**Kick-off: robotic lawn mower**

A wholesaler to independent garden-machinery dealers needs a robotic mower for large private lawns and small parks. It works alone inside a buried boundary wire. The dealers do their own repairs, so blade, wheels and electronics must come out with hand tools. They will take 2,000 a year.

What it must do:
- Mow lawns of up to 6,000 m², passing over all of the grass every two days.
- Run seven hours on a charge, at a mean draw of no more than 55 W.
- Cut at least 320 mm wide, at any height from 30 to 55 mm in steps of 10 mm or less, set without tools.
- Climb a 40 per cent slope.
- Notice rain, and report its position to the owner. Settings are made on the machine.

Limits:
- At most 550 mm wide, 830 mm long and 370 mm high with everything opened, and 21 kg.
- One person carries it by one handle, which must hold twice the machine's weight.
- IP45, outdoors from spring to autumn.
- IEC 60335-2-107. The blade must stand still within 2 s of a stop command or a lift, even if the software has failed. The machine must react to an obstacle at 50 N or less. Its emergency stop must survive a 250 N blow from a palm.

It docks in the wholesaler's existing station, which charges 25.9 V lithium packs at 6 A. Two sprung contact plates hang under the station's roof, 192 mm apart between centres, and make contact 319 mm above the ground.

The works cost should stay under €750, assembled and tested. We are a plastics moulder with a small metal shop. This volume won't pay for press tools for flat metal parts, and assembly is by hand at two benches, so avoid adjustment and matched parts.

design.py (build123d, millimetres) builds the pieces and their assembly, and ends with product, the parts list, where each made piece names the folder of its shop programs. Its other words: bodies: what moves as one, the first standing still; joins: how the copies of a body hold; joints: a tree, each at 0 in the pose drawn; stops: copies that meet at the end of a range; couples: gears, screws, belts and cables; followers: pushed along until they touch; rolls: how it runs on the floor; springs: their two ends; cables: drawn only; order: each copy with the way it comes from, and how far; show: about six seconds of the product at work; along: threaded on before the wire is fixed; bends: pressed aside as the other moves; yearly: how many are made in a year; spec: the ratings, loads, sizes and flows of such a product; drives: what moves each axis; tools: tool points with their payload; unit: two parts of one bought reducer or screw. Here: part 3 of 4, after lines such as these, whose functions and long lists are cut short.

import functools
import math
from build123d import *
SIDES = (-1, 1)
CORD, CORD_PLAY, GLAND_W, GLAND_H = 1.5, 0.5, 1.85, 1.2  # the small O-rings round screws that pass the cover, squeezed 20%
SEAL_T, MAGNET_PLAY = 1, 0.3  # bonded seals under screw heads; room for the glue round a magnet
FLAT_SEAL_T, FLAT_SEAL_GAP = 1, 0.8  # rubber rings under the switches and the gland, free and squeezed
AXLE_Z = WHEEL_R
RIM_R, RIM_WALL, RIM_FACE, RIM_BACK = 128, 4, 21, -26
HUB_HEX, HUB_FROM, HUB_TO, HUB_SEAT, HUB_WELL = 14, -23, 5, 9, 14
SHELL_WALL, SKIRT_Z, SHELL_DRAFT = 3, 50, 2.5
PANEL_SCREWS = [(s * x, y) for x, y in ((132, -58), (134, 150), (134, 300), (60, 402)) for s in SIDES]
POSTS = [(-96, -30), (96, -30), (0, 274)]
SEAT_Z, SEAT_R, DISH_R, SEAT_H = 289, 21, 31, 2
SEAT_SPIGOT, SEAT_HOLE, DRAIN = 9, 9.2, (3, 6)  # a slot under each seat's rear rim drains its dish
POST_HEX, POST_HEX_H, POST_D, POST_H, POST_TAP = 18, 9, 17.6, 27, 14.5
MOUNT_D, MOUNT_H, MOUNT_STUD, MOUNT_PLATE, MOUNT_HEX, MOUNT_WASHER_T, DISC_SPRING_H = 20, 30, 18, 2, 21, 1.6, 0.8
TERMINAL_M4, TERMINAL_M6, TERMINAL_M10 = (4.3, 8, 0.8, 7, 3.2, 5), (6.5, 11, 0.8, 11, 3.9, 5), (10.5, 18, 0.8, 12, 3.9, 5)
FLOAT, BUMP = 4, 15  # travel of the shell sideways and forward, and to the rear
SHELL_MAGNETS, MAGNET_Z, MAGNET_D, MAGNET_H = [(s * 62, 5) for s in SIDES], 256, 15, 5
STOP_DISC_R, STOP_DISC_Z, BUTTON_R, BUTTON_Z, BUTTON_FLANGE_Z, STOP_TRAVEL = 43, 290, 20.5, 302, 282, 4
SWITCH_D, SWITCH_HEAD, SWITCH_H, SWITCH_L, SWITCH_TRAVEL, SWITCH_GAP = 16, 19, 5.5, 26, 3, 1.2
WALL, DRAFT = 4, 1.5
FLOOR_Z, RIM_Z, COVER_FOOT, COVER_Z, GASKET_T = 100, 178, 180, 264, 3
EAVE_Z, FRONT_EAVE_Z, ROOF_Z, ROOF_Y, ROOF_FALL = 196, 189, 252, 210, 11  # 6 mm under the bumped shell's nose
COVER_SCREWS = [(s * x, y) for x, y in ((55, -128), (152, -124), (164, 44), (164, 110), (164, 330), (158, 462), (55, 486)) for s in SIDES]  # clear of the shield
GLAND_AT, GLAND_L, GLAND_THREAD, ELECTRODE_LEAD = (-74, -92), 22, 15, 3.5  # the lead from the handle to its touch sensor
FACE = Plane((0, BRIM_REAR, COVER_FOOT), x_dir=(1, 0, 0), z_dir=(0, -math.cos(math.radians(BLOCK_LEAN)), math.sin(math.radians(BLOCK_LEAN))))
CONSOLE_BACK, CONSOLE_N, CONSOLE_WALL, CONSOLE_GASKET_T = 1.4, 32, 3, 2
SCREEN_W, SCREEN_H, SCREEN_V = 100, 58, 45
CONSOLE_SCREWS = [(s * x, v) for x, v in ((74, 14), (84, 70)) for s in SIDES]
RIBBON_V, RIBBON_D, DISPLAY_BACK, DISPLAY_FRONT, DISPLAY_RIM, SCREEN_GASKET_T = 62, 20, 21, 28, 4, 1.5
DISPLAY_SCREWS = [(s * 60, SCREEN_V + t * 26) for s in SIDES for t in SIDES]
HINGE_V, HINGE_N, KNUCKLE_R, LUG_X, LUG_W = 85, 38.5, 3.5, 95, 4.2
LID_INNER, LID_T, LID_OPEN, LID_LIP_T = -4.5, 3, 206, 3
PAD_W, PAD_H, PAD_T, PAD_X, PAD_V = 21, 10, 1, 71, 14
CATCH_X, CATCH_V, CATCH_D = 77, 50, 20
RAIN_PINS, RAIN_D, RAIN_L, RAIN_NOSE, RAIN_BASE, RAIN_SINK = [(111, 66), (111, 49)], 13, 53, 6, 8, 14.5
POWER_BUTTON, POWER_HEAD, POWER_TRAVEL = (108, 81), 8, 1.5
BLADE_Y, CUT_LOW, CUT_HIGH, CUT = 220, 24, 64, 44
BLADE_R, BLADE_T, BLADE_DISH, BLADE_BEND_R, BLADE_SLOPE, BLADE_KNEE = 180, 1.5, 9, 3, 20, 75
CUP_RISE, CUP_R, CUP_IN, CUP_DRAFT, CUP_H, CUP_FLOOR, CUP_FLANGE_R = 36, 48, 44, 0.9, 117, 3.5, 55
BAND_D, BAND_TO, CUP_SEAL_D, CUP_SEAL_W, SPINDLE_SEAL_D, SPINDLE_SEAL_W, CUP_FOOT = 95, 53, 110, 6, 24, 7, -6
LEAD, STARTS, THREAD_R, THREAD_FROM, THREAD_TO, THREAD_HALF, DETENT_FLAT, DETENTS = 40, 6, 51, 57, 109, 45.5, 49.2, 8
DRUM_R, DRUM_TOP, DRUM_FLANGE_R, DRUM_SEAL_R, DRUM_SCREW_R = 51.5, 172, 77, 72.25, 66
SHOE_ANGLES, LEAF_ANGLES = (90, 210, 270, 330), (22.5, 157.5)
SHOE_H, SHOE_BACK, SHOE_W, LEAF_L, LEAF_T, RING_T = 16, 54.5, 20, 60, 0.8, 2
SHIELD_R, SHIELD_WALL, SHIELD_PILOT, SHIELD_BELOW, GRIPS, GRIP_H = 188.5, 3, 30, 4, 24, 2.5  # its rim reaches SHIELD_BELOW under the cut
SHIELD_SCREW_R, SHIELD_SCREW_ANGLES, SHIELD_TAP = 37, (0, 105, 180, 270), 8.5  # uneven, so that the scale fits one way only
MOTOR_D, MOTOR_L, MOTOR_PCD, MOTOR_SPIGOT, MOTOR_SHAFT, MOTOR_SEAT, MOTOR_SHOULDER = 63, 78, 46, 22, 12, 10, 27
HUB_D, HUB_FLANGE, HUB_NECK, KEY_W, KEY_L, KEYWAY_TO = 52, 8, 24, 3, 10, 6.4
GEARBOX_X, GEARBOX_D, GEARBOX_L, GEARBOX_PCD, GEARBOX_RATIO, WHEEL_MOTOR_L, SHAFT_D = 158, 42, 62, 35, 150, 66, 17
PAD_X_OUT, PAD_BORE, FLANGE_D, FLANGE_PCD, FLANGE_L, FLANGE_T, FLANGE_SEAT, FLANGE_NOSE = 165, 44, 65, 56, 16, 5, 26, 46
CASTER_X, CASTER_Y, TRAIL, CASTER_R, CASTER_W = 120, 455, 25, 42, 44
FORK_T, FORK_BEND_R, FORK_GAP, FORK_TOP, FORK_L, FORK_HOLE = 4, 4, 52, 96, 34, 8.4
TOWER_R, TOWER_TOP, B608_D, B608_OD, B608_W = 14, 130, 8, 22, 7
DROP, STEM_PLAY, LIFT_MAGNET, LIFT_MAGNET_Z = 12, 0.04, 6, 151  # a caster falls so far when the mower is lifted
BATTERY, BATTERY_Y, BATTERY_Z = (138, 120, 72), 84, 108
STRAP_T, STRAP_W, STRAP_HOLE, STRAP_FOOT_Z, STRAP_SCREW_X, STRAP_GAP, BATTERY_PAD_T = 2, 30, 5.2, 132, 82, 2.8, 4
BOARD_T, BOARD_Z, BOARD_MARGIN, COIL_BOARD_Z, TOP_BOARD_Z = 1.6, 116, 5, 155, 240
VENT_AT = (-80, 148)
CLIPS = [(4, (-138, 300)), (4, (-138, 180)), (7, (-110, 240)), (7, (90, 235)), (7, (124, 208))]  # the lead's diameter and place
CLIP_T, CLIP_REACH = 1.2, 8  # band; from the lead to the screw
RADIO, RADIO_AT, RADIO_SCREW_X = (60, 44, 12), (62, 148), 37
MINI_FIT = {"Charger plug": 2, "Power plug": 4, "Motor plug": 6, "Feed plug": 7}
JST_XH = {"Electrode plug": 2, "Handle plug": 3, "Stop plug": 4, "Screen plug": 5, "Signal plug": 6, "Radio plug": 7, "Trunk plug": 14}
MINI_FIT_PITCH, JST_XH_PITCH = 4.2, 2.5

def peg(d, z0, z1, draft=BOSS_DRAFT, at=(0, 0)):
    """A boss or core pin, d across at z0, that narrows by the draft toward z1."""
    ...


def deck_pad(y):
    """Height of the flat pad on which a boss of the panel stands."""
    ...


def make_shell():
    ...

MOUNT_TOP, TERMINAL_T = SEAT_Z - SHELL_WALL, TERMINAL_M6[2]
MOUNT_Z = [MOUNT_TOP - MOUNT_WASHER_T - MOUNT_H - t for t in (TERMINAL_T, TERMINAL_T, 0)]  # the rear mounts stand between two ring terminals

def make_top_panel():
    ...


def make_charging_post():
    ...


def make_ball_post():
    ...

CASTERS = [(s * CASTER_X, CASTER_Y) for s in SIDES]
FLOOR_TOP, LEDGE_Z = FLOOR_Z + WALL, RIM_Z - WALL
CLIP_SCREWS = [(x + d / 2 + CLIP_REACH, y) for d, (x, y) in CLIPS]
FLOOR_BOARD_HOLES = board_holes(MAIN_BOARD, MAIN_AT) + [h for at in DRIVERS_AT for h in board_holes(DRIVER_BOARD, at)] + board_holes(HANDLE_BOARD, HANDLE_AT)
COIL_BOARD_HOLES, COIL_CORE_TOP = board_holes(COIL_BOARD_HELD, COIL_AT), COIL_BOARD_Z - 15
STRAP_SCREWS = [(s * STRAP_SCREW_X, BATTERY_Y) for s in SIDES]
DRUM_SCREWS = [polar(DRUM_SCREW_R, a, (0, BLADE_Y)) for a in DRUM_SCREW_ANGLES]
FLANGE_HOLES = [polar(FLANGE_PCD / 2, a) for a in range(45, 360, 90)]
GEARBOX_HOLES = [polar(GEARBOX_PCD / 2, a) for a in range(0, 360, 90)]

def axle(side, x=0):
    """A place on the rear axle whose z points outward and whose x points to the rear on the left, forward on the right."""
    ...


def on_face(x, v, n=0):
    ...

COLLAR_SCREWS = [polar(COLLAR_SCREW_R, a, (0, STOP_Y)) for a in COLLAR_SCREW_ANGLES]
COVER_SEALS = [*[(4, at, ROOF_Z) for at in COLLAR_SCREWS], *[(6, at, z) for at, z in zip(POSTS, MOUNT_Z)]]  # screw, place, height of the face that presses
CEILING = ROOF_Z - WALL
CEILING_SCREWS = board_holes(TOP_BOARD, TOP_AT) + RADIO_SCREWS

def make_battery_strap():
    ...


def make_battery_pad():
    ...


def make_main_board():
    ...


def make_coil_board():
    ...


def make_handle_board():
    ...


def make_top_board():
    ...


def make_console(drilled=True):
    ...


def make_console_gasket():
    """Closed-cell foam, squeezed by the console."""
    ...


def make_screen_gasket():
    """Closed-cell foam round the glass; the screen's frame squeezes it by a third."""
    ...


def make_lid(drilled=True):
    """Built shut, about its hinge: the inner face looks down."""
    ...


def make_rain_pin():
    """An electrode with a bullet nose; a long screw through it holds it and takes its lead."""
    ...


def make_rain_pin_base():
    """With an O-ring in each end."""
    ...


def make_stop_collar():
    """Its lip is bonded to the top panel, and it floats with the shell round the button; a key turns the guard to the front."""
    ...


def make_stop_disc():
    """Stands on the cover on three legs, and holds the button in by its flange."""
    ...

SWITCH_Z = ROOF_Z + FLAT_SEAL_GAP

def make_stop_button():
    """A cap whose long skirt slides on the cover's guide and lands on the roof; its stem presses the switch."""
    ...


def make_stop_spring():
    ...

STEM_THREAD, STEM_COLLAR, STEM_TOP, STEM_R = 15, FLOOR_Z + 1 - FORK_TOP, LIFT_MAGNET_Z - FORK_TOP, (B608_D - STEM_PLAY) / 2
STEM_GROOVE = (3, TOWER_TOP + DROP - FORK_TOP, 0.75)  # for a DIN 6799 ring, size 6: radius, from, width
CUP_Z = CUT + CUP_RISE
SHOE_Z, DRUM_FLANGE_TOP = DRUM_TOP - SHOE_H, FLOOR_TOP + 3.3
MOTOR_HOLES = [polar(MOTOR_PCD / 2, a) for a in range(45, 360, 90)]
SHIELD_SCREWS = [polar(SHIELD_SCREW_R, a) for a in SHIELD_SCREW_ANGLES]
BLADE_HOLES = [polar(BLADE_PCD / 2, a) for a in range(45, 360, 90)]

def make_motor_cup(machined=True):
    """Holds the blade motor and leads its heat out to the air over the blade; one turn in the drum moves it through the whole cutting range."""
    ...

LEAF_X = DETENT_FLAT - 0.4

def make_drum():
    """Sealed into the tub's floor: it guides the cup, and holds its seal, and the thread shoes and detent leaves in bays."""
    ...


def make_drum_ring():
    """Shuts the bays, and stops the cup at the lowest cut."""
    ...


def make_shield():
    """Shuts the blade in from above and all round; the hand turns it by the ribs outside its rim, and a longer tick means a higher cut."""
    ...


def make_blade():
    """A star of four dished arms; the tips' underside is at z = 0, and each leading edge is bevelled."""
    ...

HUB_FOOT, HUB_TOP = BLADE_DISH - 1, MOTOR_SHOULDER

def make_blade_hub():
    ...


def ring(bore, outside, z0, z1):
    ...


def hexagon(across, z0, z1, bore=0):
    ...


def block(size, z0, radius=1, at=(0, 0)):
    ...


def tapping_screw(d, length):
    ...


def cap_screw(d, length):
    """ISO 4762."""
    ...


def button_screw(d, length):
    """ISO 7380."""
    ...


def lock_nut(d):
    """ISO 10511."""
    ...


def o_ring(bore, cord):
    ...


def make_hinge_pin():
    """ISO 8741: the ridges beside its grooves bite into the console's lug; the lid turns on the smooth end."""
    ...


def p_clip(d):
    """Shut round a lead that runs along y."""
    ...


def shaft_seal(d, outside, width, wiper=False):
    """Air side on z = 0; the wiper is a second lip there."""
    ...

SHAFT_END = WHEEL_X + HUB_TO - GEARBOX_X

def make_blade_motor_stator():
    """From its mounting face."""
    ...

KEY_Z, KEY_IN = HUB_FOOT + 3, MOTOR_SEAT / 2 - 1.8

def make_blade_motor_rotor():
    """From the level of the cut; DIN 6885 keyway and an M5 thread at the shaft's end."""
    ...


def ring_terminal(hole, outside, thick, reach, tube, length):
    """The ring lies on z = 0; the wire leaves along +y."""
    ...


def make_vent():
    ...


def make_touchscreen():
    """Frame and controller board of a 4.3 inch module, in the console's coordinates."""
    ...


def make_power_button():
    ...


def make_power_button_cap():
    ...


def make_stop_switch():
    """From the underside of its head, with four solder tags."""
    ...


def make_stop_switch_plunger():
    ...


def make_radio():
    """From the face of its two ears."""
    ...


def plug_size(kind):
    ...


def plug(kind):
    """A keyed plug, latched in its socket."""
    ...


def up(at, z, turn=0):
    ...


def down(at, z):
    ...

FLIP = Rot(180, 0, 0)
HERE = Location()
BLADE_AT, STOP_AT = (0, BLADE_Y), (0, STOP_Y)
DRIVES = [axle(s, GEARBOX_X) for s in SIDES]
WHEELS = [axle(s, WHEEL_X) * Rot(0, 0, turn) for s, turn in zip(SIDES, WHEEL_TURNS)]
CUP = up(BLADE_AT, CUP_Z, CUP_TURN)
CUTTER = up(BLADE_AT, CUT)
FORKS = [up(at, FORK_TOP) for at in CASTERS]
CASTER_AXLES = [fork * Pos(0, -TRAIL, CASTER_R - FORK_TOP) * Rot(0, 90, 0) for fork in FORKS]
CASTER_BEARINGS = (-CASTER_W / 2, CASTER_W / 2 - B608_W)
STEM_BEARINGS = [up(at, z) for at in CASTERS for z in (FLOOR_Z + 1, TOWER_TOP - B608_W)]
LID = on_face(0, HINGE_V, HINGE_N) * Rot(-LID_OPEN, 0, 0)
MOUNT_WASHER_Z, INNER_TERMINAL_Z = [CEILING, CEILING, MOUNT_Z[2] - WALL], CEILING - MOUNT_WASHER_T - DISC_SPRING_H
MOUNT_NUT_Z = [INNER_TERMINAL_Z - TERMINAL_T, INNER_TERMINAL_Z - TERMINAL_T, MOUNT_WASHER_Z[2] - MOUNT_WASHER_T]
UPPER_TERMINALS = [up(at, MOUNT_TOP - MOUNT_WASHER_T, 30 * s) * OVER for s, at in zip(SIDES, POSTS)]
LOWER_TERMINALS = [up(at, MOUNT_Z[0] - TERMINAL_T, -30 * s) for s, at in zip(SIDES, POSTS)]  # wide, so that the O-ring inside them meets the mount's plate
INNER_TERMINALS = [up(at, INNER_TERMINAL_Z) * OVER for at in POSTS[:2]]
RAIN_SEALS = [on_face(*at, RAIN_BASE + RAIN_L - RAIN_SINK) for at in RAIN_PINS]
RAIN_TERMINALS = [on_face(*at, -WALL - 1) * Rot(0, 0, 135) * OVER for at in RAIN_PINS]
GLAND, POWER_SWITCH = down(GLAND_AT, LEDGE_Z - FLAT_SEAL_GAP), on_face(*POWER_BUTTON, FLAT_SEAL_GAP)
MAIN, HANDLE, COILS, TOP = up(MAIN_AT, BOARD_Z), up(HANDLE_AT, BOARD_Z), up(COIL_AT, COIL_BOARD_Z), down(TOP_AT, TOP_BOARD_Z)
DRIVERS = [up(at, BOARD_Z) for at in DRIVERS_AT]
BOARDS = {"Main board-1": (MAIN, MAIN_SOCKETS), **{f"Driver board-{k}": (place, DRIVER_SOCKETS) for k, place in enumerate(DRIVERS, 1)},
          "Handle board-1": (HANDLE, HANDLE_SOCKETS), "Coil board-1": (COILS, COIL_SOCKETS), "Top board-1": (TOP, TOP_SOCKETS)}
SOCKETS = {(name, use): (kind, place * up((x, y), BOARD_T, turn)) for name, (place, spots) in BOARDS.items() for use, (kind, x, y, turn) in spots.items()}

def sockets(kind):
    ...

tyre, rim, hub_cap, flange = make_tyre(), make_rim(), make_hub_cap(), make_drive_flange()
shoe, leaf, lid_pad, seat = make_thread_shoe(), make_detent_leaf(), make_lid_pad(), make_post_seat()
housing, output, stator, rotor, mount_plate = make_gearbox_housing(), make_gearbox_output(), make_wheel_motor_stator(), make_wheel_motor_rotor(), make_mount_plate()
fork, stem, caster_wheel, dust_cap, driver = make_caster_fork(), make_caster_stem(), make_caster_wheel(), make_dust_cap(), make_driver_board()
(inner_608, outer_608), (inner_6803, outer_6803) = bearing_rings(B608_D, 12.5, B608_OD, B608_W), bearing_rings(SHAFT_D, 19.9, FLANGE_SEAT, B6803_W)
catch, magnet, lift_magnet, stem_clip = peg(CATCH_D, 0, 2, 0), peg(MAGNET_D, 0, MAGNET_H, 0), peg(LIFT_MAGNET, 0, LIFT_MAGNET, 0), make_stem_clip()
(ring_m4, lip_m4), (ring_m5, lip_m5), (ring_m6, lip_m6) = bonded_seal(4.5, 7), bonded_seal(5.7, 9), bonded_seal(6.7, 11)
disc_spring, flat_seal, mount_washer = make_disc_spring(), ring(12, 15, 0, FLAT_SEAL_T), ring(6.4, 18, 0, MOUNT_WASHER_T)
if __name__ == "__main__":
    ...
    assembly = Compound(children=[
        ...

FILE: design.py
        *[axle(s, PAD_X_OUT) * up(at, FLANGE_T) * tapping_screw(4.2, 19) for s in SIDES for at in FLANGE_HOLES],  # Flange screw
        *[place * rim for place in WHEELS],  # Rim
        *[place * tyre for place in WHEELS],  # Tyre
        *[place * Pos(0, 0, HUB_SEAT) * ring(6.4, 18, 0, 1.6) for place in WHEELS],  # Wheel washer
        *[place * Pos(0, 0, HUB_SEAT + 1.6) * button_screw(6, 16) for place in WHEELS],  # Wheel screw
        *[place * Pos(0, 0, RIM_FACE) * hub_cap for place in WHEELS],  # Hub cap

        *[place * fork for place in FORKS],  # Caster fork
        *[place * stem for place in FORKS],  # Caster stem
        *[place * Pos(0, 0, -FORK_T) * FLIP * lock_nut(8) for place in FORKS],  # Stem nut
        *[place * inner_608 for place in STEM_BEARINGS],  # Stem bearing inner ring
        *[place * outer_608 for place in STEM_BEARINGS],  # Stem bearing outer ring
        *[place * Pos(0, 0, STEM_GROOVE[1]) * stem_clip for place in FORKS],  # Stem clip
        *[place * Pos(0, 0, STEM_TOP - LIFT_MAGNET) * lift_magnet for place in FORKS],  # Lift magnet
        *[up(at, TOWER_TOP) * dust_cap for at in CASTERS],  # Dust cap
        *[place * caster_wheel for place in CASTER_AXLES],  # Caster wheel
        *[place * Pos(0, 0, z) * inner_608 for place in CASTER_AXLES for z in CASTER_BEARINGS],  # Caster bearing inner ring
        *[place * Pos(0, 0, z) * outer_608 for place in CASTER_AXLES for z in CASTER_BEARINGS],  # Caster bearing outer ring
        *[place * Pos(0, 0, B608_W - CASTER_W / 2) * ring(8.2, 12, 0, CASTER_W - 2 * B608_W) for place in CASTER_AXLES],  # Inner spacer
        *[place * Pos(0, 0, z) * ring(8.2, 12, 0, (FORK_GAP - CASTER_W) / 2) for place in CASTER_AXLES for z in (-FORK_GAP / 2, CASTER_W / 2)],  # Outer spacer
        *[place * Pos(0, 0, FORK_GAP / 2 + FORK_T) * cap_screw(8, 70) for place in CASTER_AXLES],  # Caster axle
        *[place * Pos(0, 0, -FORK_GAP / 2 - FORK_T) * FLIP * lock_nut(8) for place in CASTER_AXLES],  # Axle nut

        up(BLADE_AT, 0) * make_drum(),  # Drum-1
        up(BLADE_AT, FLOOR_TOP + 1.25) * o_ring(2 * DRUM_SEAL_R - 2.5, 2.5),  # Drum O-ring-1
        up(BLADE_AT, FLOOR_TOP) * shaft_seal(BAND_D, CUP_SEAL_D, CUP_SEAL_W, wiper=True),  # Cup seal-1
        *[down(at, FLOOR_Z) * tapping_screw(4.2, 16) for at in DRUM_SCREWS],  # Drum screw
        *[up(BLADE_AT, SHOE_Z, a) * shoe for a in SHOE_ANGLES],  # Thread shoe
        *[up(BLADE_AT, SHOE_Z + SHOE_H / 2 - 0.2, a) * Location(Plane.YZ.offset(LEAF_X)) * leaf for a in LEAF_ANGLES],  # Detent leaf
        up(BLADE_AT, DRUM_TOP) * make_drum_ring(),  # Drum ring-1
        *[up(at, DRUM_TOP + RING_T) * tapping_screw(4.2, 13) for at in DRUM_SCREWS],  # Ring screw
        CUP * make_motor_cup(),  # Motor cup-1
        CUP * Pos(0, 0, CUP_FOOT) * shaft_seal(MOTOR_SHAFT, SPINDLE_SEAL_D, SPINDLE_SEAL_W),  # Spindle seal-1
        CUP * Pos(0, 0, CUP_FLOOR) * make_blade_motor_stator(),  # Blade motor stator-1
        *[CUP * down(at, 0) * ring_m5 for at in MOTOR_HOLES],  # Motor seal ring
        *[CUP * down(at, 0) * lip_m5 for at in MOTOR_HOLES],  # Motor seal lip
        *[CUP * down(at, -SEAL_T) * button_screw(5, 12) for at in MOTOR_HOLES],  # Motor screw
        CUP * make_shield(),  # Shield-1
        *[CUP * down(at, -SHIELD_WALL) * button_screw(4, 10) for at in SHIELD_SCREWS],  # Shield screw
        CUTTER * make_blade_motor_rotor(),  # Blade motor rotor-1
        CUTTER * up((KEY_IN + KEY_W / 2, 0), KEY_Z) * block((KEY_W, KEY_W, KEY_L), 0, 0),  # Key-1
        CUTTER * make_blade_hub(),  # Blade hub-1
        CUTTER * down((0, 0), HUB_FOOT) * ring(5.3, 15, 0, 1),  # Hub washer-1
        CUTTER * down((0, 0), HUB_FOOT - 1) * button_screw(5, 12),  # Hub screw-1
        CUTTER * make_blade(),  # Blade-1
        *[CUTTER * down(at, BLADE_DISH) * button_screw(5, 10) for at in BLADE_HOLES],  # Blade screw

        up((0, BATTERY_Y), BATTERY_Z) * block(BATTERY, 0, 5),  # Battery-1
        up((0, BATTERY_Y), BATTERY_Z + BATTERY[2]) * make_battery_pad(),  # Battery pad-1
        up((0, BATTERY_Y), STRAP_FOOT_Z) * make_battery_strap(),  # Battery strap-1
        *[up(at, STRAP_FOOT_Z + STRAP_T) * tapping_screw(4.2, 13) for at in STRAP_SCREWS],  # Strap screw
        MAIN * make_main_board(),  # Main board-1
        *[place * driver for place in DRIVERS],  # Driver board
        HANDLE * make_handle_board(),  # Handle board-1
        COILS * make_coil_board(),  # Coil board-1
        TOP * make_top_board(),  # Top board-1
        *[place * plug("Charger plug") for place in sockets("Charger plug")],  # Charger plug
        *[place * plug("Power plug") for place in sockets("Power plug")],  # Power plug
        *[place * plug("Motor plug") for place in sockets("Motor plug")],  # Motor plug
        *[place * plug("Feed plug") for place in sockets("Feed plug")],  # Feed plug
        *[place * plug("Electrode plug") for place in sockets("Electrode plug")],  # Electrode plug
        *[place * plug("Handle plug") for place in sockets("Handle plug")],  # Handle plug
        *[place * plug("Stop plug") for place in sockets("Stop plug")],  # Stop plug
        *[place * plug("Screen plug") for place in sockets("Screen plug")],  # Screen plug
        *[place * plug("Signal plug") for place in sockets("Signal plug")],  # Signal plug
        *[place * plug("Radio plug") for place in sockets("Radio plug")],  # Radio plug
        *[place * plug("Trunk plug") for place in sockets("Trunk plug")],  # Trunk plug
        *[up(at, z + BOARD_T) * tapping_screw(2.9, 9.5) for z, holes in ((BOARD_Z, FLOOR_BOARD_HOLES), (COIL_BOARD_Z, COIL_BOARD_HOLES)) for at in holes],  # Board screw
        *[up(at, BOARD_Z) * p_clip(d) for d, at in CLIPS[:2]],  # Handle lead clip
        *[up(at, BOARD_Z) * p_clip(d) for d, at in CLIPS[2:]],  # Motor lead clip
        *[up(at, BOARD_Z + 2 * CLIP_T) * tapping_screw(4.2, 13) for at in CLIP_SCREWS],  # Clip screw
        up(RADIO_AT, TOP_BOARD_Z) * make_radio(),  # Radio-1
        *[down(at, TOP_BOARD_Z - BOARD_T) * tapping_screw(2.9, 9.5) for at in CEILING_SCREWS],  # Ceiling screw
        up(VENT_AT, ROOF_Z) * make_vent(),  # Vent-1
        down(VENT_AT, CEILING) * hexagon(18, 0, 6, 12),  # Vent nut-1

        on_face(0, 0) * make_console_gasket(),  # Console gasket-1
        on_face(0, 0) * make_console(),  # Console-1
        *[on_face(*at, -WALL) * FLIP * tapping_screw(4.2, 16) for at in CONSOLE_SCREWS],  # Console screw
        on_face(0, 0) * make_touchscreen(),  # Touchscreen module-1
        on_face(0, SCREEN_V, DISPLAY_FRONT) * block((SCREEN_W, SCREEN_H, CONSOLE_N - DISPLAY_FRONT - 0.2), 0, 0.5),  # Touchscreen glass-1
        on_face(0, SCREEN_V, DISPLAY_FRONT) * make_screen_gasket(),  # Screen gasket-1
        *[on_face(*at, DISPLAY_BACK - BOARD_T) * FLIP * tapping_screw(2.9, 9.5) for at in DISPLAY_SCREWS],  # Screen screw
        on_face(CATCH_X, CATCH_V, CONSOLE_N - CONSOLE_WALL - 2) * catch,  # Catch magnet-1
        *[on_face(s * PAD_X, PAD_V, CONSOLE_N) * lid_pad for s in SIDES],  # Lid pad
        LID * make_lid(),  # Lid-1
        LID * Pos(CATCH_X, CATCH_V - HINGE_V, LID_INNER - 0.6) * catch,  # Catch magnet-2
        *[LID * Pos(s * PAD_X, PAD_V - HINGE_V, LID_INNER - PAD_T) * lid_pad for s in SIDES],  # Lid pad
        *[on_face(s * (LUG_X + LUG_W / 2), HINGE_V, HINGE_N) * Rot(0, -s * 90, 0) * make_hinge_pin() for s in SIDES],  # Hinge pin
        *[on_face(*at, n) * o_ring(4 + CORD_PLAY, CORD) for n in (GLAND_H / 2, RAIN_BASE - GLAND_H / 2) for at in RAIN_PINS],  # Screw seal
        *[on_face(*at) * make_rain_pin_base() for at in RAIN_PINS],  # Rain pin base
        *[on_face(*at, RAIN_BASE) * make_rain_pin() for at in RAIN_PINS],  # Rain pin
        *[place * ring_m4 for place in RAIN_SEALS],  # Rain seal ring
        *[place * lip_m4 for place in RAIN_SEALS],  # Rain seal lip
        *[place * Pos(0, 0, SEAL_T) * cap_screw(4, 60) for place in RAIN_SEALS],  # Rain pin screw
        *[on_face(*at, -WALL) * FLIP * ring(4.3, 12, 0, 1) for at in RAIN_PINS],  # Rain pin washer
        *[place * ring_terminal(*TERMINAL_M4) for place in RAIN_TERMINALS],  # Rain terminal
        *[place * Pos(0, 0, TERMINAL_M4[2]) * lock_nut(4) for place in RAIN_TERMINALS],  # Rain pin nut
        on_face(*POWER_BUTTON) * flat_seal,  # Flat seal-2
        POWER_SWITCH * make_power_button(),  # Power button body-1
        POWER_SWITCH * make_power_button_cap(),  # Power button cap-1
        on_face(*POWER_BUTTON, -WALL) * FLIP * hexagon(14, 0, 3, 12),  # Power button nut-1

        *[up(at, z - GLAND_H / 2) * o_ring(d + CORD_PLAY, CORD) for d, at, z in COVER_SEALS[:3]],  # Screw seal
        *[up(at, z - GLAND_H / 2) * o_ring(d + CORD_PLAY, CORD) for d, at, z in COVER_SEALS[3:]],  # Stud seal
        up(STOP_AT, 0) * make_stop_collar(),  # Stop collar-1
        up(STOP_AT, 0) * make_stop_disc(),  # Stop disc-1
        up(STOP_AT, 0) * make_stop_button(),  # Stop button-1
        up(STOP_AT, ROOF_Z) * make_stop_spring(),  # Stop spring-1
        up(STOP_AT, ROOF_Z) * ring(SWITCH_D, SWITCH_HEAD, 0, FLAT_SEAL_T),  # Stop switch seal-1
        up(STOP_AT, SWITCH_Z) * make_stop_switch(),  # Stop switch body-1
        up(STOP_AT, SWITCH_Z) * make_stop_switch_plunger(),  # Stop switch plunger-1
        down(STOP_AT, CEILING) * hexagon(19, 0, 3, SWITCH_D),  # Stop switch nut-1
        *[down(at, CEILING) * tapping_screw(4.2, 13) for at in COLLAR_SCREWS],  # Collar screw

        *[up(at, z) * mount_plate for at, z in zip(POSTS, MOUNT_Z)],  # Mount foot
        *[up(at, z + MOUNT_PLATE) * peg(MOUNT_D, 0, MOUNT_H - 2 * MOUNT_PLATE, 0) for at, z in zip(POSTS, MOUNT_Z)],  # Mount rubber
        *[down(at, z + MOUNT_H) * mount_plate for at, z in zip(POSTS, MOUNT_Z)],  # Mount head
        *[down(at, z) * mount_washer for heights in (MOUNT_WASHER_Z, [MOUNT_TOP] * 3) for at, z in zip(POSTS, heights)],  # Mount washer
        *[down(at, CEILING - MOUNT_WASHER_T) * disc_spring for at in POSTS[:2]],  # Disc spring
        *[down(at, z) * lock_nut(6) for at, z in zip(POSTS, MOUNT_NUT_Z)],  # Mount nut
        *[place * ring_terminal(*TERMINAL_M6) for place in UPPER_TERMINALS + INNER_TERMINALS],  # Ring terminal
        *[place * ring_terminal(*TERMINAL_M10) for place in LOWER_TERMINALS],  # Wide ring terminal
        HERE * make_shell(),  # Shell-1
        HERE * make_top_panel(),  # Top panel-1

        *[down((x, y), deck_pad(y) - SHELL_WALL) * tapping_screw(4.2, 13) for x, y in PANEL_SCREWS],  # Panel screw
        *[up(at, MAGNET_Z) * magnet for at in SHELL_MAGNETS],  # Sensor magnet
        *[up(at, SEAT_Z - GLAND_H / 2) * o_ring(SEAT_SPIGOT + CORD_PLAY, CORD) for at in POSTS[:2]],  # Seat seal
        *[up(at, SEAT_Z) * seat for at in POSTS[:2]],  # Rear post seat
        up(POSTS[2], SEAT_Z) * seat,  # Front post seat-1
        *[up(at, SEAT_Z + SEAT_H) * ring_m6 for at in POSTS[:2]],  # Post seal ring
        *[up(at, SEAT_Z + SEAT_H) * lip_m6 for at in POSTS[:2]],  # Post seal lip
        *[up(at, SEAT_Z + SEAT_H + SEAL_T) * make_charging_post() for at in POSTS[:2]],  # Charging post
        up(POSTS[2], SEAT_Z + SEAT_H) * make_ball_post(),  # Ball post-1
    ])


# ---------------------------------------------------------------- product
def made(folder, material, finish, **more):
    return {"folder": folder, "material": material, "finish": finish, **more}


def unit(name, material, finish, grams, **more):
    return {"bought": name, "material": material, "finish": finish, "grams": grams, **more}


def standard(name, finish="stainless steel"):
    return {"bought": name, "finish": finish}


def thread(male, d, pitch, z0, z1, at=(0, 0)):
    return {"male": male, "d": d, "pitch": pitch, "from": [*at, z0], "to": [*at, z1]}


def locked(standard_name, d, length, grams):
    """A screw with a nylon patch on its thread, so that it doesn't shake loose."""
    return unit(f"screw {standard_name} M{d} x {length}, A2, with locking patch", "stainless steel 304", "stainless steel", grams,
                threads=[thread(True, d, {4: 0.7, 5: 0.8, 6: 1}[d], 0, -length)])


def copies(name, *numbers):
    """Copies 1 to n of a piece, or from the first number to the second."""
    return [f"{name}-{k}" for k in range(numbers[0] if len(numbers) > 1 else 1, numbers[-1] + 1)]


def spot(place, *offset):
    return [round(v, 2) for v in (place * Pos(*offset)).position]


def put(names, way=None, travel=40, **more):
    step = {"put": [names] if isinstance(names, str) else names, **more}
    return {**step, "from": list(way), "travel": travel} if way else step


UP, DOWN, RIGHT, LEFT, AHEAD = (0, 0, 1), (0, 0, -1), (1, 0, 0), (-1, 0, 0), (0, 1, 0)
OUT, IN = [round(v, 5) for v in FACE.z_dir], [round(-v, 5) for v in FACE.z_dir]
LID_FACE = [round(v, 5) for v in -Plane(LID).z_dir]
NAMES = {1: "left", 2: "right"}
BLACK, GEARMOTOR = "#16171a plastic", "brushless planetary gearbox motor 42 mm, 24 V 60 W, 150:1, 15 N m, Hall sensors"
BLADE_MOTOR = "brushless motor 63 mm, 24 V 150 W, 2800 rpm, 0.45 ohm, 0.6 mH, Hall sensors and thermistor"
SCREEN, PUSH_BUTTON = "touchscreen module 4.3 inch, 5 V 1.5 W", "sealed push button switch 12 mm, latching on and off, tall domed head, 36 V 2 A"
BUFFER = "rubber buffer mount 20 x 30 M6, stainless hexagon plates 21 AF, two studs 18 mm, 55 Shore A"
STOP_SWITCH = "sealed push button switch 16 mm, IP67, momentary, two normally closed contacts with positive opening, 36 V 3 A"

PIECES = {
    "Shell": made("shell", "ASA", "#59616d plastic"),
    "Top panel": made("top_panel", "ASA", "#dedde6 plastic"),
    "Tub": made("tub", "ASA", BLACK),
    "Cover": made("cover", "ASA", BLACK),
    "Gasket": made("gasket", "foam", "black foam"),
    "Left handle bracket": made("handle_bracket_left", "PA6-GF30", BLACK),
    "Right handle bracket": made("handle_bracket_right", "PA6-GF30", BLACK),
    "Handle": made("handle", "aluminium 6063-T6", "aluminium"),
    "Drive flange": made("drive_flange", "aluminium 6061-T6", "aluminium"),
    "Rim": made("rim", "PA6-GF30", "#a9abab plastic"),
    "Tyre": made("tyre", "rubber NR", "black rubber"),
    "Hub cap": made("hub_cap", "TPU", "#a9abab plastic"),
    "Caster fork": made("caster_fork", "stainless steel 304", "stainless steel"),
    "Caster stem": made("caster_stem", "stainless steel 303", "stainless steel", threads=[thread(True, 8, 1.25, -2, -STEM_THREAD)]),
    "Caster wheel": made("caster_wheel", "PA6-GF30", BLACK),
    "Dust cap": made("dust_cap", "TPE", "black rubber"),
    "Drum": made("drum", "PA6-GF30", "#55585c plastic"),
    "Thread shoe": made("thread_shoe", "acetal (POM)", "#d9d6cc plastic"),
    "Detent leaf": made("detent_leaf", "stainless spring steel 301", "stainless steel", flexible=True),
    "Drum ring": made("drum_ring", "aluminium 5052-H32", "aluminium"),
    "Motor cup": made("motor_cup", "aluminium A380", "aluminium", threads=[thread(False, 4, 0.7, 0, SHIELD_TAP, at) for at in SHIELD_SCREWS]),
    "Shield": made("shield", "PP", "#2b2c30 plastic"),
    "Blade hub": made("blade_hub", "aluminium 6061-T6", "aluminium"),
    "Blade": made("blade", "stainless steel 420", "stainless steel"),
    "Battery pad": made("battery_pad", "foam", "black foam"),
    "Battery strap": made("battery_strap", "aluminium 5052-H32", "aluminium"),
    "Main board": made("main_board", "FR4", "green"),
    "Driver board": made("driver_board", "FR4", "green"),
    "Handle board": made("handle_board", "FR4", "green"),
    "Coil board": made("coil_board", "FR4", "green"),
    "Top board": made("top_board", "FR4", "green"),
    "Console": made("console", "ASA", "#12151f plastic"),
    "Console gasket": made("console_gasket", "foam", "black foam"),
    "Screen gasket": made("screen_gasket", "foam", "black foam"),
    "Lid": made("lid", "PC", "#0b0d17 plastic"),
    "Lid pad": made("lid_pad", "rubber EPDM", "#34344a plastic"),
    "Rain pin": made("rain_pin", "stainless steel 303", "stainless steel"),
    "Rain pin base": made("rain_pin_base", "acetal (POM)", BLACK),
    "Stop collar": made("stop_collar", "ASA", "#2a303c plastic"),
    "Stop disc": made("stop_disc", "ASA", "#3b373c plastic"),
    "Stop button": made("stop_button", "PC", "#d8283c plastic"),
    "Stop spring": made("stop_spring", "stainless steel 304", "stainless steel"),
    "Rear post seat": made("rear_post_seat", "stainless steel 303", "blackened steel"),
    "Front post seat": made("front_post_seat", "stainless steel 303", "stainless steel"),
    "Charging post": made("charging_post", "brass C360", "nickel", threads=[thread(False, 6, 1, 0, POST_TAP)]),
    "Ball post": made("ball_post", "brass C360", "nickel", threads=[thread(False, 6, 1, 0, POST_TAP)]),
    "Gearbox housing": unit(GEARMOTOR, "steel", "steel", 360, threads=[thread(False, 4, 0.7, 0, -12, at) for at in GEARBOX_HOLES]),
    "Gearbox output": unit(GEARMOTOR, "steel", "steel", 290, threads=[thread(False, 6, 1, SHAFT_END, SHAFT_END - 16)]),
    "Wheel motor stator": unit(GEARMOTOR, "steel", "black paint", 350),
    "Wheel motor rotor": unit(GEARMOTOR, "steel", "steel", 110),
    "Blade motor stator": unit(BLADE_MOTOR, "steel", "black paint", 1000, threads=[thread(False, 5, 0.8, 0, 10, at) for at in MOTOR_HOLES]),
    "Blade motor rotor": unit(BLADE_MOTOR, "steel", "steel", 390, threads=[thread(False, 5, 0.8, HUB_FOOT + 0.3, HUB_FOOT + 14.3)]),
    "Battery": unit("lithium-ion battery pack 25.9 V 21 Ah, 7S6P, with protection board and thermistor", "lithium cells", "#2f58a8 plastic", 2400),
    "Touchscreen module": unit(SCREEN, "FR4", "green", 70),
    "Touchscreen glass": unit(SCREEN, "glass", "#69a9d8 plastic", 35),
    "Radio": unit("GNSS, GSM and Bluetooth module with antennas, 5 V 2 W", "ABS", "#55585c plastic", 40),
    **{name: unit(f"Mini-Fit Jr 2 x {n} board socket with keyed plug, 9 A a pin", "PA6", "white plastic", 1.5 * n) for name, n in MINI_FIT.items()},
    **{name: unit(f"JST XH {n} board socket with keyed plug, 3 A a pin", "PA6", "white plastic", round((n + 1) / 7, 1)) for name, n in JST_XH.items()},
    "Stop switch body": unit(STOP_SWITCH, "stainless steel 304", "stainless steel", 16, threads=[thread(True, SWITCH_D, 1, 0, -14)]),
    "Stop switch plunger": unit(STOP_SWITCH, "stainless steel 304", "stainless steel", 4),
    "Stop switch nut": unit("panel nut M16 x 1", "nickel brass", "nickel", 2.8, threads=[thread(False, SWITCH_D, 1, 0, 3)]),
    "Stop switch seal": unit("flat sealing ring 16 x 19 x 1, nitrile", "rubber", "black rubber", 0.1),
    "Flat seal": unit("flat sealing ring 12 x 15 x 1, nitrile", "rubber", "black rubber", 0.08),
    "Power button body": unit(PUSH_BUTTON, "stainless steel 304", "stainless steel", 9, threads=[thread(True, 12, 0.75, 0, -12)]),
    "Power button cap": unit(PUSH_BUTTON, "stainless steel 304", "stainless steel", 3),
    "Power button nut": {"bought": "panel nut M12 x 0.75", "material": "nickel brass", "finish": "nickel", "grams": 1.1, "threads": [thread(False, 12, 0.75, 0, 3)]},
    "Mount foot": unit(BUFFER, "stainless steel 304", "stainless steel", 10, threads=[thread(True, 6, 1, 0, -MOUNT_STUD)]),
    "Mount rubber": unit(BUFFER, "rubber, 55 shore a", "black rubber", 9.4),
    "Mount head": unit(BUFFER, "stainless steel 304", "stainless steel", 10, threads=[thread(True, 6, 1, 0, -MOUNT_STUD)]),
    "Ring terminal": unit("cable lug DIN 46234 6-2.5, ring for M6", "copper, tinned", "tin", 0.9),
    "Wide ring terminal": unit("cable lug DIN 46234 10-2.5, ring for M10", "copper, tinned", "tin", 1.6),
    **{name: unit("cable lug DIN 46234 4-1, ring for M4", "copper, tinned", "tin", 0.6) for name in ("Rain terminal", "Handle terminal")},
    "Disc spring": unit("disc spring DIN 2093 A, 12.5 x 6.2 x 0.7, stainless", "stainless spring steel 301", "stainless steel", 0.5),
    "Handle lead clip": unit("nylon P-clip 4 mm, 10 wide, M4, black", "PA6", "black plastic", 0.55),
    "Motor lead clip": unit("nylon P-clip 7 mm, 10 wide, M4, black", "PA6", "black plastic", 0.7),
    "Hinge pin": unit("grooved pin ISO 8741 3 x 10, half-length grooves", "stainless steel 303", "stainless steel", 0.55),
    **{f"{where} seal {part}": unit(f"bonded seal {size} x 1, stainless and nitrile", material, finish, grams)
       for where, size, steel in (("Gearbox", "M4, 4.5 x 7", 0.1), ("Rain", "M4, 4.5 x 7", 0.1), ("Motor", "M5, 5.7 x 9", 0.17), ("Post", "M6, 6.7 x 11", 0.27))
       for part, material, finish, grams in (("ring", "stainless steel 304", "stainless steel", steel), ("lip", "rubber", "black rubber", 0.018))},
    "Gearbox screw": locked("ISO 4762", 4, 25, 3),
    "Shield screw": locked("ISO 7380", 4, 10, 1.2),
    "Blade screw": locked("ISO 7380", 5, 10, 2.2),
    "Motor screw": locked("ISO 7380", 5, 12, 2.4),
    "Hub screw": locked("ISO 7380", 5, 12, 2.4),
    "Wheel screw": locked("ISO 7380", 6, 16, 4.2),
    "Vent": unit("membrane vent M12 x 1.5, IP67", "PA6", "#55585c plastic", 3, threads=[thread(True, 12, 1.5, 0, -10)]),
    "Gland": unit("cable gland M12 x 1.5, long thread, for 3 to 6.5 mm, IP68", "PA6", "black plastic", 4, threads=[thread(True, 12, 1.5, 0, -GLAND_THREAD)]),
    "Axle seal": unit("rotary shaft seal 17 x 26 x 6, type A, nbr", "rubber", "black rubber", 3.5),
    "Spindle seal": unit("rotary shaft seal 12 x 24 x 7, type A, nbr", "rubber", "black rubber", 4.8),
    "Cup seal": unit("rotary shaft seal 95 x 110 x 6, type AS with dust lip, nbr, packed with grease", "rubber", "black rubber", 24),
    "Key": unit("parallel key DIN 6885 B 3 x 3 x 10", "steel C45", "steel", 0.7),
    "Inner spacer": unit("spacer sleeve 8.2 x 12 x 30", "stainless steel 304", "stainless steel", 14.3),
    "Outer spacer": unit("spacer sleeve 8.2 x 12 x 4", "stainless steel 304", "stainless steel", 1.9),
    **{name: unit("large washer ISO7093 M6, 18 x 1.6", "stainless steel 304", "stainless steel", 2.8) for name in ("Wheel washer", "Mount washer")},
    "Hub washer": unit("large washer ISO7093 M5, 15 x 1", "stainless steel 304", "stainless steel", 1.2),
    "Rain pin washer": unit("large washer ISO7093 M4, 12 x 1", "stainless steel 304", "stainless steel", 0.8),
    **{f"Axle bearing {which} ring": standard("BEARING 6803") for which in ("inner", "outer")},
    **{f"{where} bearing {which} ring": unit("sealed ball bearing 608-2RS, 8 x 22 x 7", "steel", "steel", grams) for where in ("Stem", "Caster")
       for which, grams in (("inner", 3), ("outer", 9))},
    "Flange O-ring": standard("ORING 40x2", "black rubber"),
    "Drum O-ring": standard("ORING 142x2.5", "black rubber"),
    "Screw seal": standard("ORING 4.5x1.5", "black rubber"),
    "Stud seal": standard("ORING 6.5x1.5", "black rubber"),
    "Seat seal": standard("ORING 9.5x1.5", "black rubber"),
    "Catch magnet": standard("MAGNET 20x2", "nickel"),
    "Sensor magnet": standard("MAGNET 15x5", "nickel"),
    "Lift magnet": standard("MAGNET 6x6", "nickel"),  # north pole up, toward the back of its Hall switch; the other way round, the mower counts as lifted and won't start
    **{name: standard(size) for size, names in {
        "TAPPING 2.9x9.5": ("Board screw", "Ceiling screw", "Screen screw"),
        "TAPPING 4.2x13": ("Ring screw", "Strap screw", "Collar screw", "Panel screw", "Clip screw"),
        "TAPPING 4.2x16": ("Cover screw", "Drum screw", "Console screw"),
        "TAPPING 4.2x19": ("Bracket screw", "Flange screw"), "TAPPING 4.2x25": ("Handle screw",),
        "ISO4762 M4x60": ("Rain pin screw",), "ISO4762 M8x70": ("Caster axle",), "DIN6799 6": ("Stem clip",),
        "ISO7040 M6": ("Mount nut",), "ISO7040 M8": ("Stem nut", "Axle nut"), "ISO10511 M4": ("Rain pin nut",), "ISO4035 M12x1.5": ("Vent nut", "Gland nut"),
    }.items() for name in names},
}


def pair(name, k):
    return copies(name, 2 * k - 1, 2 * k)


def four(name, k):
    return copies(name, 4 * k - 3, 4 * k)


def of(k, *names):
    return [f"{name}-{k}" for name in names]


BODIES = {
    "chassis": ["Tub-1"],
    "shell": [*of(1, "Shell", "Top panel", "Stop collar", "Front post seat", "Ball post"), *copies("Panel screw", 8), *copies("Mount head", 3), *copies("Mount washer", 4, 6),
              *(c for name in ("Sensor magnet", "Seat seal", "Rear post seat", "Post seal ring", "Post seal lip", "Charging post", "Ring terminal")
                for c in copies(name, 2))],
    "buffer": ["Mount rubber-3"],
    "cutting unit": [*of(1, "Motor cup", "Spindle seal", "Blade motor stator", "Shield"),
                     *(c for name in ("Motor screw", "Motor seal ring", "Motor seal lip", "Shield screw") for c in copies(name, 4))],
    "blade": [*of(1, "Blade", "Blade motor rotor", "Key", "Blade hub", "Hub washer", "Hub screw"), *copies("Blade screw", 4)],
    "lid": ["Lid-1", "Catch magnet-2", *copies("Lid pad", 3, 4)],
    "stop button": ["Stop button-1"],
    "stop switch": ["Stop switch plunger-1"],
    "power button": ["Power button cap-1"],
}
for k, side in NAMES.items():
    BODIES[f"{side} wheel"] = of(k, "Rim", "Tyre", "Gearbox output", "Axle bearing inner ring", "Wheel washer", "Wheel screw", "Hub cap")
    BODIES[f"{side} rotor"] = of(k, "Wheel motor rotor")
    BODIES[f"{side} races"] = pair("Stem bearing inner ring", k)
    BODIES[f"{side} fork"] = of(k, "Caster fork", "Caster stem", "Stem nut", "Stem clip", "Lift magnet", "Inner spacer", "Caster axle",
                                "Axle nut") + pair("Caster bearing inner ring", k) + pair("Outer spacer", k)
    BODIES[f"{side} caster"] = of(k, "Caster wheel") + pair("Caster bearing outer ring", k)

PLUG_COPIES = {key: f"{kind}-{sockets(kind).index(place) + 1}" for key, (kind, place) in SOCKETS.items()}
BOARD_PLUGS = {name: [copy for (on, _), copy in PLUG_COPIES.items() if on == name] for name in BOARDS}
JOINS = [
    # Only the socket is soldered; its plug, drawn with it as one piece, latches and pulls out
    *[[name, board_name, "solder"] for board_name, plugs in BOARD_PLUGS.items() for name in plugs],
    *[[name, "Tub-1", "press"] for name in copies("Stem bearing outer ring", 4) + copies("Dust cap", 2)],
    *[[name, f"Caster wheel-{k}", "press"] for k in NAMES for name in pair("Caster bearing outer ring", k)],
    *[[f"{name}-{k}", f"{seat}-{k}", "press"] for k in NAMES
      for name, seat in (("Axle seal", "Drive flange"), ("Axle bearing outer ring", "Drive flange"), ("Axle bearing inner ring", "Gearbox output"),
                         ("Hub cap", "Rim"))],
    *[[*of(k, "Lift magnet", "Caster stem"), "glue"] for k in NAMES],
    *[[name, "Console-1", "press"] for name in copies("Hinge pin", 2)],
    ["Spindle seal-1", "Motor cup-1", "press"], ["Cup seal-1", "Drum-1", "press"], ["Battery pad-1", "Battery strap-1", "glue"],
    *[[name, "Top panel-1", "glue"] for name in ["Stop collar-1", *copies("Sensor magnet", 2)]],
    *[[name, "Console-1", "glue"] for name in ["Catch magnet-1", *copies("Lid pad", 2)]],
    *[[name, "Lid-1", "glue"] for name in BODIES["lid"][1:]],
]


def joint(name, kind, on, moves, at, axis, **more):
    return {"name": name, "type": kind, "on": on, "moves": moves, "at": list(at), "axis": list(axis), **more}


HEIGHT_RANGE = [360 * (cut - CUT) / LEAD for cut in (CUT_LOW, CUT_HIGH)]
JOINTS = [
    *[joint(f"{side} {what}", "hinge", "chassis", f"{side} {what}", spot(DRIVES[k - 1], 0, 0, z), LEFT) for k, side in NAMES.items()
      for what, z in (("wheel", 0), ("rotor", -GEARBOX_L))],
    *[joint(f"{side} swivel", "hinge", "chassis", f"{side} races", (*CASTERS[k - 1], FLOOR_Z + 15), UP) for k, side in NAMES.items()],
    *[joint(f"{side} drop", "slide", f"{side} races", f"{side} fork", (*CASTERS[k - 1], FLOOR_Z + 15), DOWN, range=[0, DROP], lifted=True, holds_by="load")
      for k, side in NAMES.items()],
    *[joint(f"{side} caster", "hinge", f"{side} fork", f"{side} caster", spot(CASTER_AXLES[k - 1], 0, 0, 0), LEFT) for k, side in NAMES.items()],
    joint("cutting height", "screw", "chassis", "cutting unit", (*BLADE_AT, SHOE_Z), UP, pitch=LEAD, range=HEIGHT_RANGE, holds_by=["Detent leaf-1", "Motor cup-1"]),
    joint("blade", "hinge", "cutting unit", "blade", (*BLADE_AT, CUP_Z), DOWN),
    # Nothing slides: the shell floats on the shear of three rubber buffers, 17 N a millimetre in all, and may also yaw and lift a little
    # A bump at full speed is sensed after 2 mm; the 15 mm take 1.9 of its 2.3 J, at 255 N, while the wheels brake.
    joint("sway", "slide", "chassis", "buffer", (*POSTS[2], MOUNT_Z[2] + MOUNT_PLATE), RIGHT, range=[-FLOAT, FLOAT]),
    joint("bump", "slide", "buffer", "shell", (*POSTS[2], MOUNT_Z[2] + MOUNT_H - MOUNT_PLATE), AHEAD, range=[-BUMP, FLOAT]),
    joint("lid", "hinge", "chassis", "lid", spot(LID, 0, 0, 0), RIGHT, range=[0, LID_OPEN]),
    joint("stop", "slide", "chassis", "stop button", (*STOP_AT, STOP_DISC_Z), DOWN, range=[0, STOP_TRAVEL]),
    joint("stop switch", "slide", "chassis", "stop switch", (*STOP_AT, SWITCH_Z), DOWN, range=[0, SWITCH_TRAVEL]),
    joint("power", "slide", "chassis", "power button", spot(on_face(*POWER_BUTTON), 0, 0, 0), IN, range=[0, POWER_TRAVEL]),
]


def drive_steps(k, out, inward):
    return [
        {"group": f"drive {k}", "steps": [
            put(f"Drive flange-{k}"), put(of(k, "Axle bearing inner ring", "Axle bearing outer ring"), inward, 15),
            put(of(k, "Gearbox housing", "Gearbox output", "Wheel motor stator", "Wheel motor rotor"), inward, 70),
            put(four("Gearbox seal ring", k) + four("Gearbox seal lip", k), out, 10), put(four("Gearbox screw", k), out, 35), put(f"Axle seal-{k}", out, 55),
            put(f"Flange O-ring-{k}", inward, 140)]},
        put(f"@drive {k}", out, 160), put(four("Flange screw", k), out, 25)]


def caster_steps(k):
    rings = lambda where, n: [f"{where} bearing {which} ring-{n}" for which in ("inner", "outer")]
    return [
        put(rings("Stem", 2 * k - 1), DOWN, 15), put(rings("Stem", 2 * k), UP, 15),
        {"group": f"caster wheel {k}", "steps": [put(f"Caster wheel-{k}"), put(rings("Caster", 2 * k - 1), LEFT, 15), put(f"Inner spacer-{k}", RIGHT, 45),
                put(rings("Caster", 2 * k), RIGHT, 15)]},
        {"group": f"caster {k}", "steps": [
            put(f"Caster fork-{k}"), put(f"Caster stem-{k}", UP, 20), put(f"Stem nut-{k}", DOWN, 20), put(f"@caster wheel {k}", DOWN, 70),
            put(pair("Outer spacer", k), DOWN, 50), put(f"Caster axle-{k}", RIGHT, 80), put(f"Axle nut-{k}", LEFT, 20)]},
        put(f"@caster {k}", DOWN, 65), put(f"Stem clip-{k}", LEFT, 12), put(f"Lift magnet-{k}", UP, 10), put(f"Dust cap-{k}", UP, 35)]


def board_group(name, way=UP):
    return {"group": name, "steps": [put(name), put(BOARD_PLUGS[name], way, 10)]}


def wheel_steps(k, out):
    return [{"group": f"wheel {k}", "steps": [put(f"Rim-{k}"), put(f"Tyre-{k}", out, 60)]},
            put(f"@wheel {k}", out, 50), put(f"Wheel washer-{k}", out, 25), put(f"Wheel screw-{k}", out, 35), put(f"Hub cap-{k}", out, 15)]


ORDER = [
    put("Tub-1"),
    {"group": "drum", "steps": [put("Drum-1"), put(["Drum O-ring-1", "Cup seal-1"], DOWN, 10), put(copies("Thread shoe", 4) + copies("Detent leaf", 2), UP, 25),
                                put("Drum ring-1", UP, 10), put(copies("Ring screw", len(DRUM_SCREWS)), UP, 20)]},
    put("@drum", UP, 90), put(copies("Drum screw", len(DRUM_SCREWS)), DOWN, 25),
    {"group": "cup", "steps": [put("Motor cup-1"), put("Spindle seal-1", DOWN, 15), put(["Blade motor stator-1", "Blade motor rotor-1"], UP, 155),
                               put(copies("Motor seal ring", 4) + copies("Motor seal lip", 4), DOWN, 15), put(copies("Motor screw", 4), DOWN, 20)]},
    put("@cup", UP, 130, lead=LEAD, at=[*BLADE_AT, CUP_Z]),
    *drive_steps(1, LEFT, RIGHT), *drive_steps(2, RIGHT, LEFT), *caster_steps(1), *caster_steps(2),
    put("Flat seal-1", DOWN, 10), put("Gland-1", DOWN, 20), put("Gland nut-1", UP, 20),
    *[step for name in BOARD_PLUGS if name != "Top board-1" for step in (board_group(name), put(f"@{name}", UP, 80))],
    put(copies("Board screw", len(FLOOR_BOARD_HOLES + COIL_BOARD_HOLES)), UP, 20), put(copies("Handle lead clip", 2) + copies("Motor lead clip", 3), UP, 20),
    put(copies("Clip screw", len(CLIPS)), UP, 20), put("Battery-1", UP, 90),
    {"group": "strap", "steps": [put("Battery strap-1"), put("Battery pad-1", DOWN, 100)]}, put("@strap", UP, 100), put(copies("Strap screw", 2), UP, 20),
    {"group": "cover", "steps": [
        put("Cover-1"),
        {"group": "console", "steps": [
            put("Console-1"), put("Catch magnet-1", IN, 35), put("Screen gasket-1", IN, 35), put(["Touchscreen module-1", "Touchscreen glass-1"], IN, 40),
            put(copies("Screen screw", 4), IN, 30), put(copies("Lid pad", 2), OUT, 10)]},
        put("Console gasket-1", OUT, 10), put("@console", OUT, 20), put(copies("Console screw", 4), IN, 25),
        put("Flat seal-2", OUT, 10), put(["Power button body-1", "Power button cap-1"], OUT, 30), put("Power button nut-1", IN, 25),
        put(copies("Screw seal", 2), OUT, 10), put(copies("Rain pin base", 2), OUT, 15), put(copies("Screw seal", 3, 4), OUT, 10),
        put(copies("Rain pin", 2), OUT, 15),
        put(copies("Rain seal ring", 2) + copies("Rain seal lip", 2), OUT, 20), put(copies("Rain pin screw", 2), OUT, 80),
        put(copies("Rain pin washer", 2), IN, 12), put(copies("Rain terminal", 2), IN, 12), put(copies("Rain pin nut", 2), IN, 12),
        put("Stop switch seal-1", UP, 50), put(["Stop switch body-1", "Stop switch plunger-1"], UP, 80), put("Stop switch nut-1", DOWN, 35),
        put(copies("Screw seal", 5, 7) + copies("Stud seal", 3), UP, 10), put("Stop spring-1", UP, 50), put("Stop button-1", UP, 50), put("Stop disc-1", UP, 55),
        put(copies("Collar screw", 3), DOWN, 20),
        put("Vent-1", UP, 15), put("Vent nut-1", DOWN, 15), put(copies("Wide ring terminal", 2), UP, 10),
        *[put(of(k, "Mount foot", "Mount rubber", "Mount head"), UP, 25) for k in (1, 2, 3)], put(copies("Mount washer", 3), DOWN, 20),
        put(copies("Disc spring", 2), DOWN, 20),
        put(copies("Ring terminal", 3, 4), DOWN, 20), put(copies("Mount nut", 3), DOWN, 20), put(copies("Ring terminal", 2), UP, 25),
        put(copies("Mount washer", 4, 6), UP, 25),
        board_group("Top board-1", DOWN), put("@Top board-1", DOWN, 80), put("Radio-1", DOWN, 85), put(copies("Ceiling screw", len(CEILING_SCREWS)), DOWN, 15)]},
    put("Gasket-1", UP, 70), put("@cover", UP, 70), put(copies("Cover screw", len(COVER_SCREWS) - 2), DOWN, 100),
    put(["Left handle bracket-1", "Right handle bracket-1"], DOWN, 80), put(copies("Bracket screw", 4), DOWN, 90), put("Handle-1", DOWN, 55),
    put("Handle terminal-1", DOWN, 40), put(copies("Handle screw", 2), DOWN, 60),
    *wheel_steps(1, LEFT), *wheel_steps(2, RIGHT), put("Shield-1", DOWN, 85), put(copies("Shield screw", 4), DOWN, 40),
    put("Key-1", RIGHT, 12), put("Blade hub-1", DOWN, 25), put("Hub washer-1", DOWN, 10), put("Hub screw-1", DOWN, 20), put("Blade-1", DOWN, 20),
    put(copies("Blade screw", 4), DOWN, 20),
    {"group": "shell", "steps": [put("Top panel-1"), put("Stop collar-1", UP, 10), put(copies("Sensor magnet", 2), DOWN, 10), put("Shell-1", DOWN, 70),
                                 put(copies("Panel screw", 8), DOWN, 20)]},
    {"put": ["@shell"], "path": [[0, 0, 280]]},
    put(copies("Seat seal", 2), UP, 20), put(copies("Rear post seat", 2) + ["Front post seat-1"], UP, 20),
    put(copies("Post seal ring", 2) + copies("Post seal lip", 2), UP, 20), put(copies("Charging post", 2) + ["Ball post-1"], UP, 20),
    {"group": "lid", "steps": [put("Lid-1"), put(BODIES["lid"][1:], LID_FACE, 10)]}, put("@lid", LID_FACE, 40), put("Hinge pin-1", LEFT, 30),
    put("Hinge pin-2", RIGHT, 30),
]


def cable(d, finish, *through):
    return {"d": d, "finish": finish, "through": [list(p) if isinstance(p[0], str) else ["chassis", *p] for p in through]}


def at_plug(name, use, way, x=0, y=0):
    """Where a lead leaves a plug (way 1) or enters it (way -1)."""
    kind, place = SOCKETS[name, use]
    return spot(place, x, y, plug_size(kind)[2]), [way * round(v) for v in Plane(place).z_dir]


def barrel(terminal, size, way=1):
    *_, reach, tube, length = size
    return spot(terminal, 0, reach + length, tube / 2 + 0.1), [round(way * v, 3) for v in Plane(terminal).y_dir]


def clipped(k, way):
    d, (x, y) = CLIPS[k]
    return [([x, y + way * end, BOARD_Z + CLIP_T + d / 2], (0, way, 0)) for end in (-5, 5)]


MAIN_1, TOP_1, HANDLE_1 = "Main board-1", "Top board-1", "Handle board-1"
BATTERY_WIRES = [(2.8, colour, (column - 1.5) * MINI_FIT_PITCH, row * 2.6) for row, colour in ((1, "red rubber"), (-1, "black rubber")) for column in range(3)]
# Supply: the pack gives 25.9 V (29.4 full), 15 A through the main board's fuse, on three 1.5 mm2 wires and three pins a pole.
# The rear posts (left minus, right plus) charge it at 6 A through a fuse, a shunt, a switch and two blocking diodes; the controller opens the switch when the
# pack is full, hot or frozen. A loop of wire bridges each rear mount's rubber, and the mount's lower stud takes the current through the sealed cover.
# The power button latches, and is the main switch: through a 2 A fuse it feeds the converter, the relay's coil and the drivers' logic. Off, nothing is live
# past the relay. Pack and posts each reach that fuse through a diode, so that the station wakes a mower whose pack has cut itself off.
# Rails on the main board: 25.9 V for the bridges through the stop relay, 15 A; 5 V from a step-down converter, 1.5 A, for screen, radio, coil board and the
# motors' Hall sensors; 3.3 V, 0.3 A, for the controller and the other sensors.
# Each motor has its own driver board: one lead brings power, speed, direction, brake and the current limit, and returns speed, current, fault and temperature;
# one takes three phases, on two pins each, the Hall sensors and the thermistor to the motor. The limit belongs to the main board's socket: 4.1 A (15 N m) for a
# wheel, 9 A for the blade. The controller ramps the wheels' starts and stops over half a second.
# Stopping needs no controller. One closed contact of the stop switch carries the relay's coil, the other holds a latch. That contact, both casters dropping, a
# hand on the handle, a broken lead or the controller's reset clears the latch: the relay opens and all drivers short their windings, which stops the blade
# (0.0037 kg m2) in 1.8 s. The latch stays clear until a new start is given on the screen.
# Top board: two Hall sensors beside the shell's magnets for bumps, and the sockets of stop switch, screen, radio, rain pins and power button.
# Coil board: two boundary coils and their amplifiers, and a Hall switch over each caster's stem. Handle board: the touch sensor. Main board: the tilt sensor.
# Only the trunk and the two charging wires join cover and tub; they are 430 to 560 mm long, so that the cover stands on its edge beside the tub to be unplugged.
CABLES = [
    *[cable(d, colour, ([-56 + x, 128 - y, BATTERY_Z + BATTERY[2]], UP), ([-62 + x, 152, 197 + y], (-0.4, 1, 0)), ([-76 + x, 220, 190 + y], (0, 1, -0.1)),
            ([-52 + x, 302, 178 + y], (0.4, 1, -0.3)), at_plug(MAIN_1, "battery", -1, x, y))
      for d, colour, x, y in [*BATTERY_WIRES, (2, "yellow rubber", 1.5 * MINI_FIT_PITCH, 2.6)]],  # plus, minus, thermistor
    *[cable(3, colour, ("shell", *barrel(upper, TERMINAL_M6)), ([x, y + 42, MOUNT_Z[0] + MOUNT_H / 2], (s, 0, -0.8)), barrel(lower, TERMINAL_M10, -1))
      for s, (x, y), colour, upper, lower in zip(SIDES, POSTS, ("black rubber", "red rubber"), UPPER_TERMINALS, LOWER_TERMINALS)],
    cable(3, "black rubber", barrel(INNER_TERMINALS[0], TERMINAL_M6), ([-70, 62, 215], (0.2, 1, -0.2)), ([-130, 135, 208], (-0.5, 1, 0)), ([-128, 250, 198], (0.1, 1, -0.1)),
          ([-106, 312, 190], (0.3, 1, -0.5)), at_plug(MAIN_1, "charger", -1, -2.1, -2.6)),
    cable(3, "red rubber", barrel(INNER_TERMINALS[1], TERMINAL_M6), ([92, 48, 232], (-0.4, 1, -0.1)), ([10, 66, 228], (-1, 0.1, 0)), ([-118, 135, 220], (-0.5, 1, -0.1)),
          ([-120, 250, 206], (0.1, 1, -0.1)), ([-100, 315, 196], (0.3, 1, -0.5)), at_plug(MAIN_1, "charger", -1, 2.1, 2.6)),
    cable(7, "red rubber", at_plug(MAIN_1, "left", 1), ([-118, 342, 174], (-0.2, -1, 0)), *clipped(2, -1), ([-115, 152, 172], (-0.1, -1, 0.1)),
          at_plug("Driver board-1", "feed", -1)),
    cable(7, "red rubber", at_plug(MAIN_1, "right", 1), ([74, 316, 172], (0.3, -1, 0)), *clipped(3, -1), ([98, 152, 170], (0.3, -1, 0.2)),
          at_plug("Driver board-2", "feed", -1)),
    cable(7, "red rubber", at_plug(MAIN_1, "blade", 1), ([91.5, 377.5, 170], (4, -1, 0)), at_plug("Driver board-3", "feed", -1)),
    *[cable(6, "black rubber", ([s * (GEARBOX_X - GEARBOX_L - WHEEL_MOTOR_L), 0, AXLE_Z + 4], (-s, 0, 0)), ([s * 7, 0, 167], UP), ([s * 32, 4, 191], (s, 0.2, 0)),
            ([s * 90, 22, 184], (s, 0.6, -0.3)), at_plug(f"Driver board-{k}", "motor", -1))
      for k, s in zip(NAMES, SIDES)],  # from the motor's tail, so that it passes the drive's seat
    cable(7, "black rubber", ("cutting unit", [*BLADE_AT, CUP_Z + CUP_FLOOR + MOTOR_L], UP), ([42, 212, 230], (1, -0.3, 0)), ([122, 164, 170], (0.2, -0.2, -1)),
          *clipped(4, 1), ([120, 272, 167], (-0.1, 1, 0.15)), at_plug("Driver board-3", "motor", -1)),
    cable(7, "grey rubber", at_plug(TOP_1, "trunk", 1), ([58, 78, 197], (0.2, 1, 0)), ([0, 142, 204], (-1, 0.2, 0.1)), ([-98, 205, 216], (-0.1, 1, 0)),
          ([-45, 294, 205], (1, 0.4, -0.1)), at_plug(MAIN_1, "trunk", -1)),
    cable(4, "grey rubber", (spot(on_face(0, RIBBON_V), 0, 0, DISPLAY_BACK - BOARD_T - 6), IN), (spot(on_face(0, RIBBON_V), 0, 0, -6), IN),
          ([-16, -42, 208], (-0.3, 1, 0)), at_plug(TOP_1, "screen", -1)),
    *[cable(2, "blue rubber", start, ([98 + 2 * x, -62, z], (-0.6, 1, -0.1)), ([48 + x, -34 + x, 208], (-1, 0.6, 0)), at_plug(TOP_1, "panel", -1, x))
      for start, x, z in zip([*(barrel(place, TERMINAL_M4) for place in RAIN_TERMINALS), *((spot(POWER_SWITCH, s * 2.5, 0, -23), IN) for s in SIDES)],
                             (-6.25, -3.75, 3.75, 6.25), (216, 202, 230, 230))],
    cable(4, "grey rubber", ([*STOP_AT, SWITCH_Z - SWITCH_L - 5], DOWN), ([-8, 80, 201], (-0.3, -1, 0)), at_plug(TOP_1, "stop", -1)),
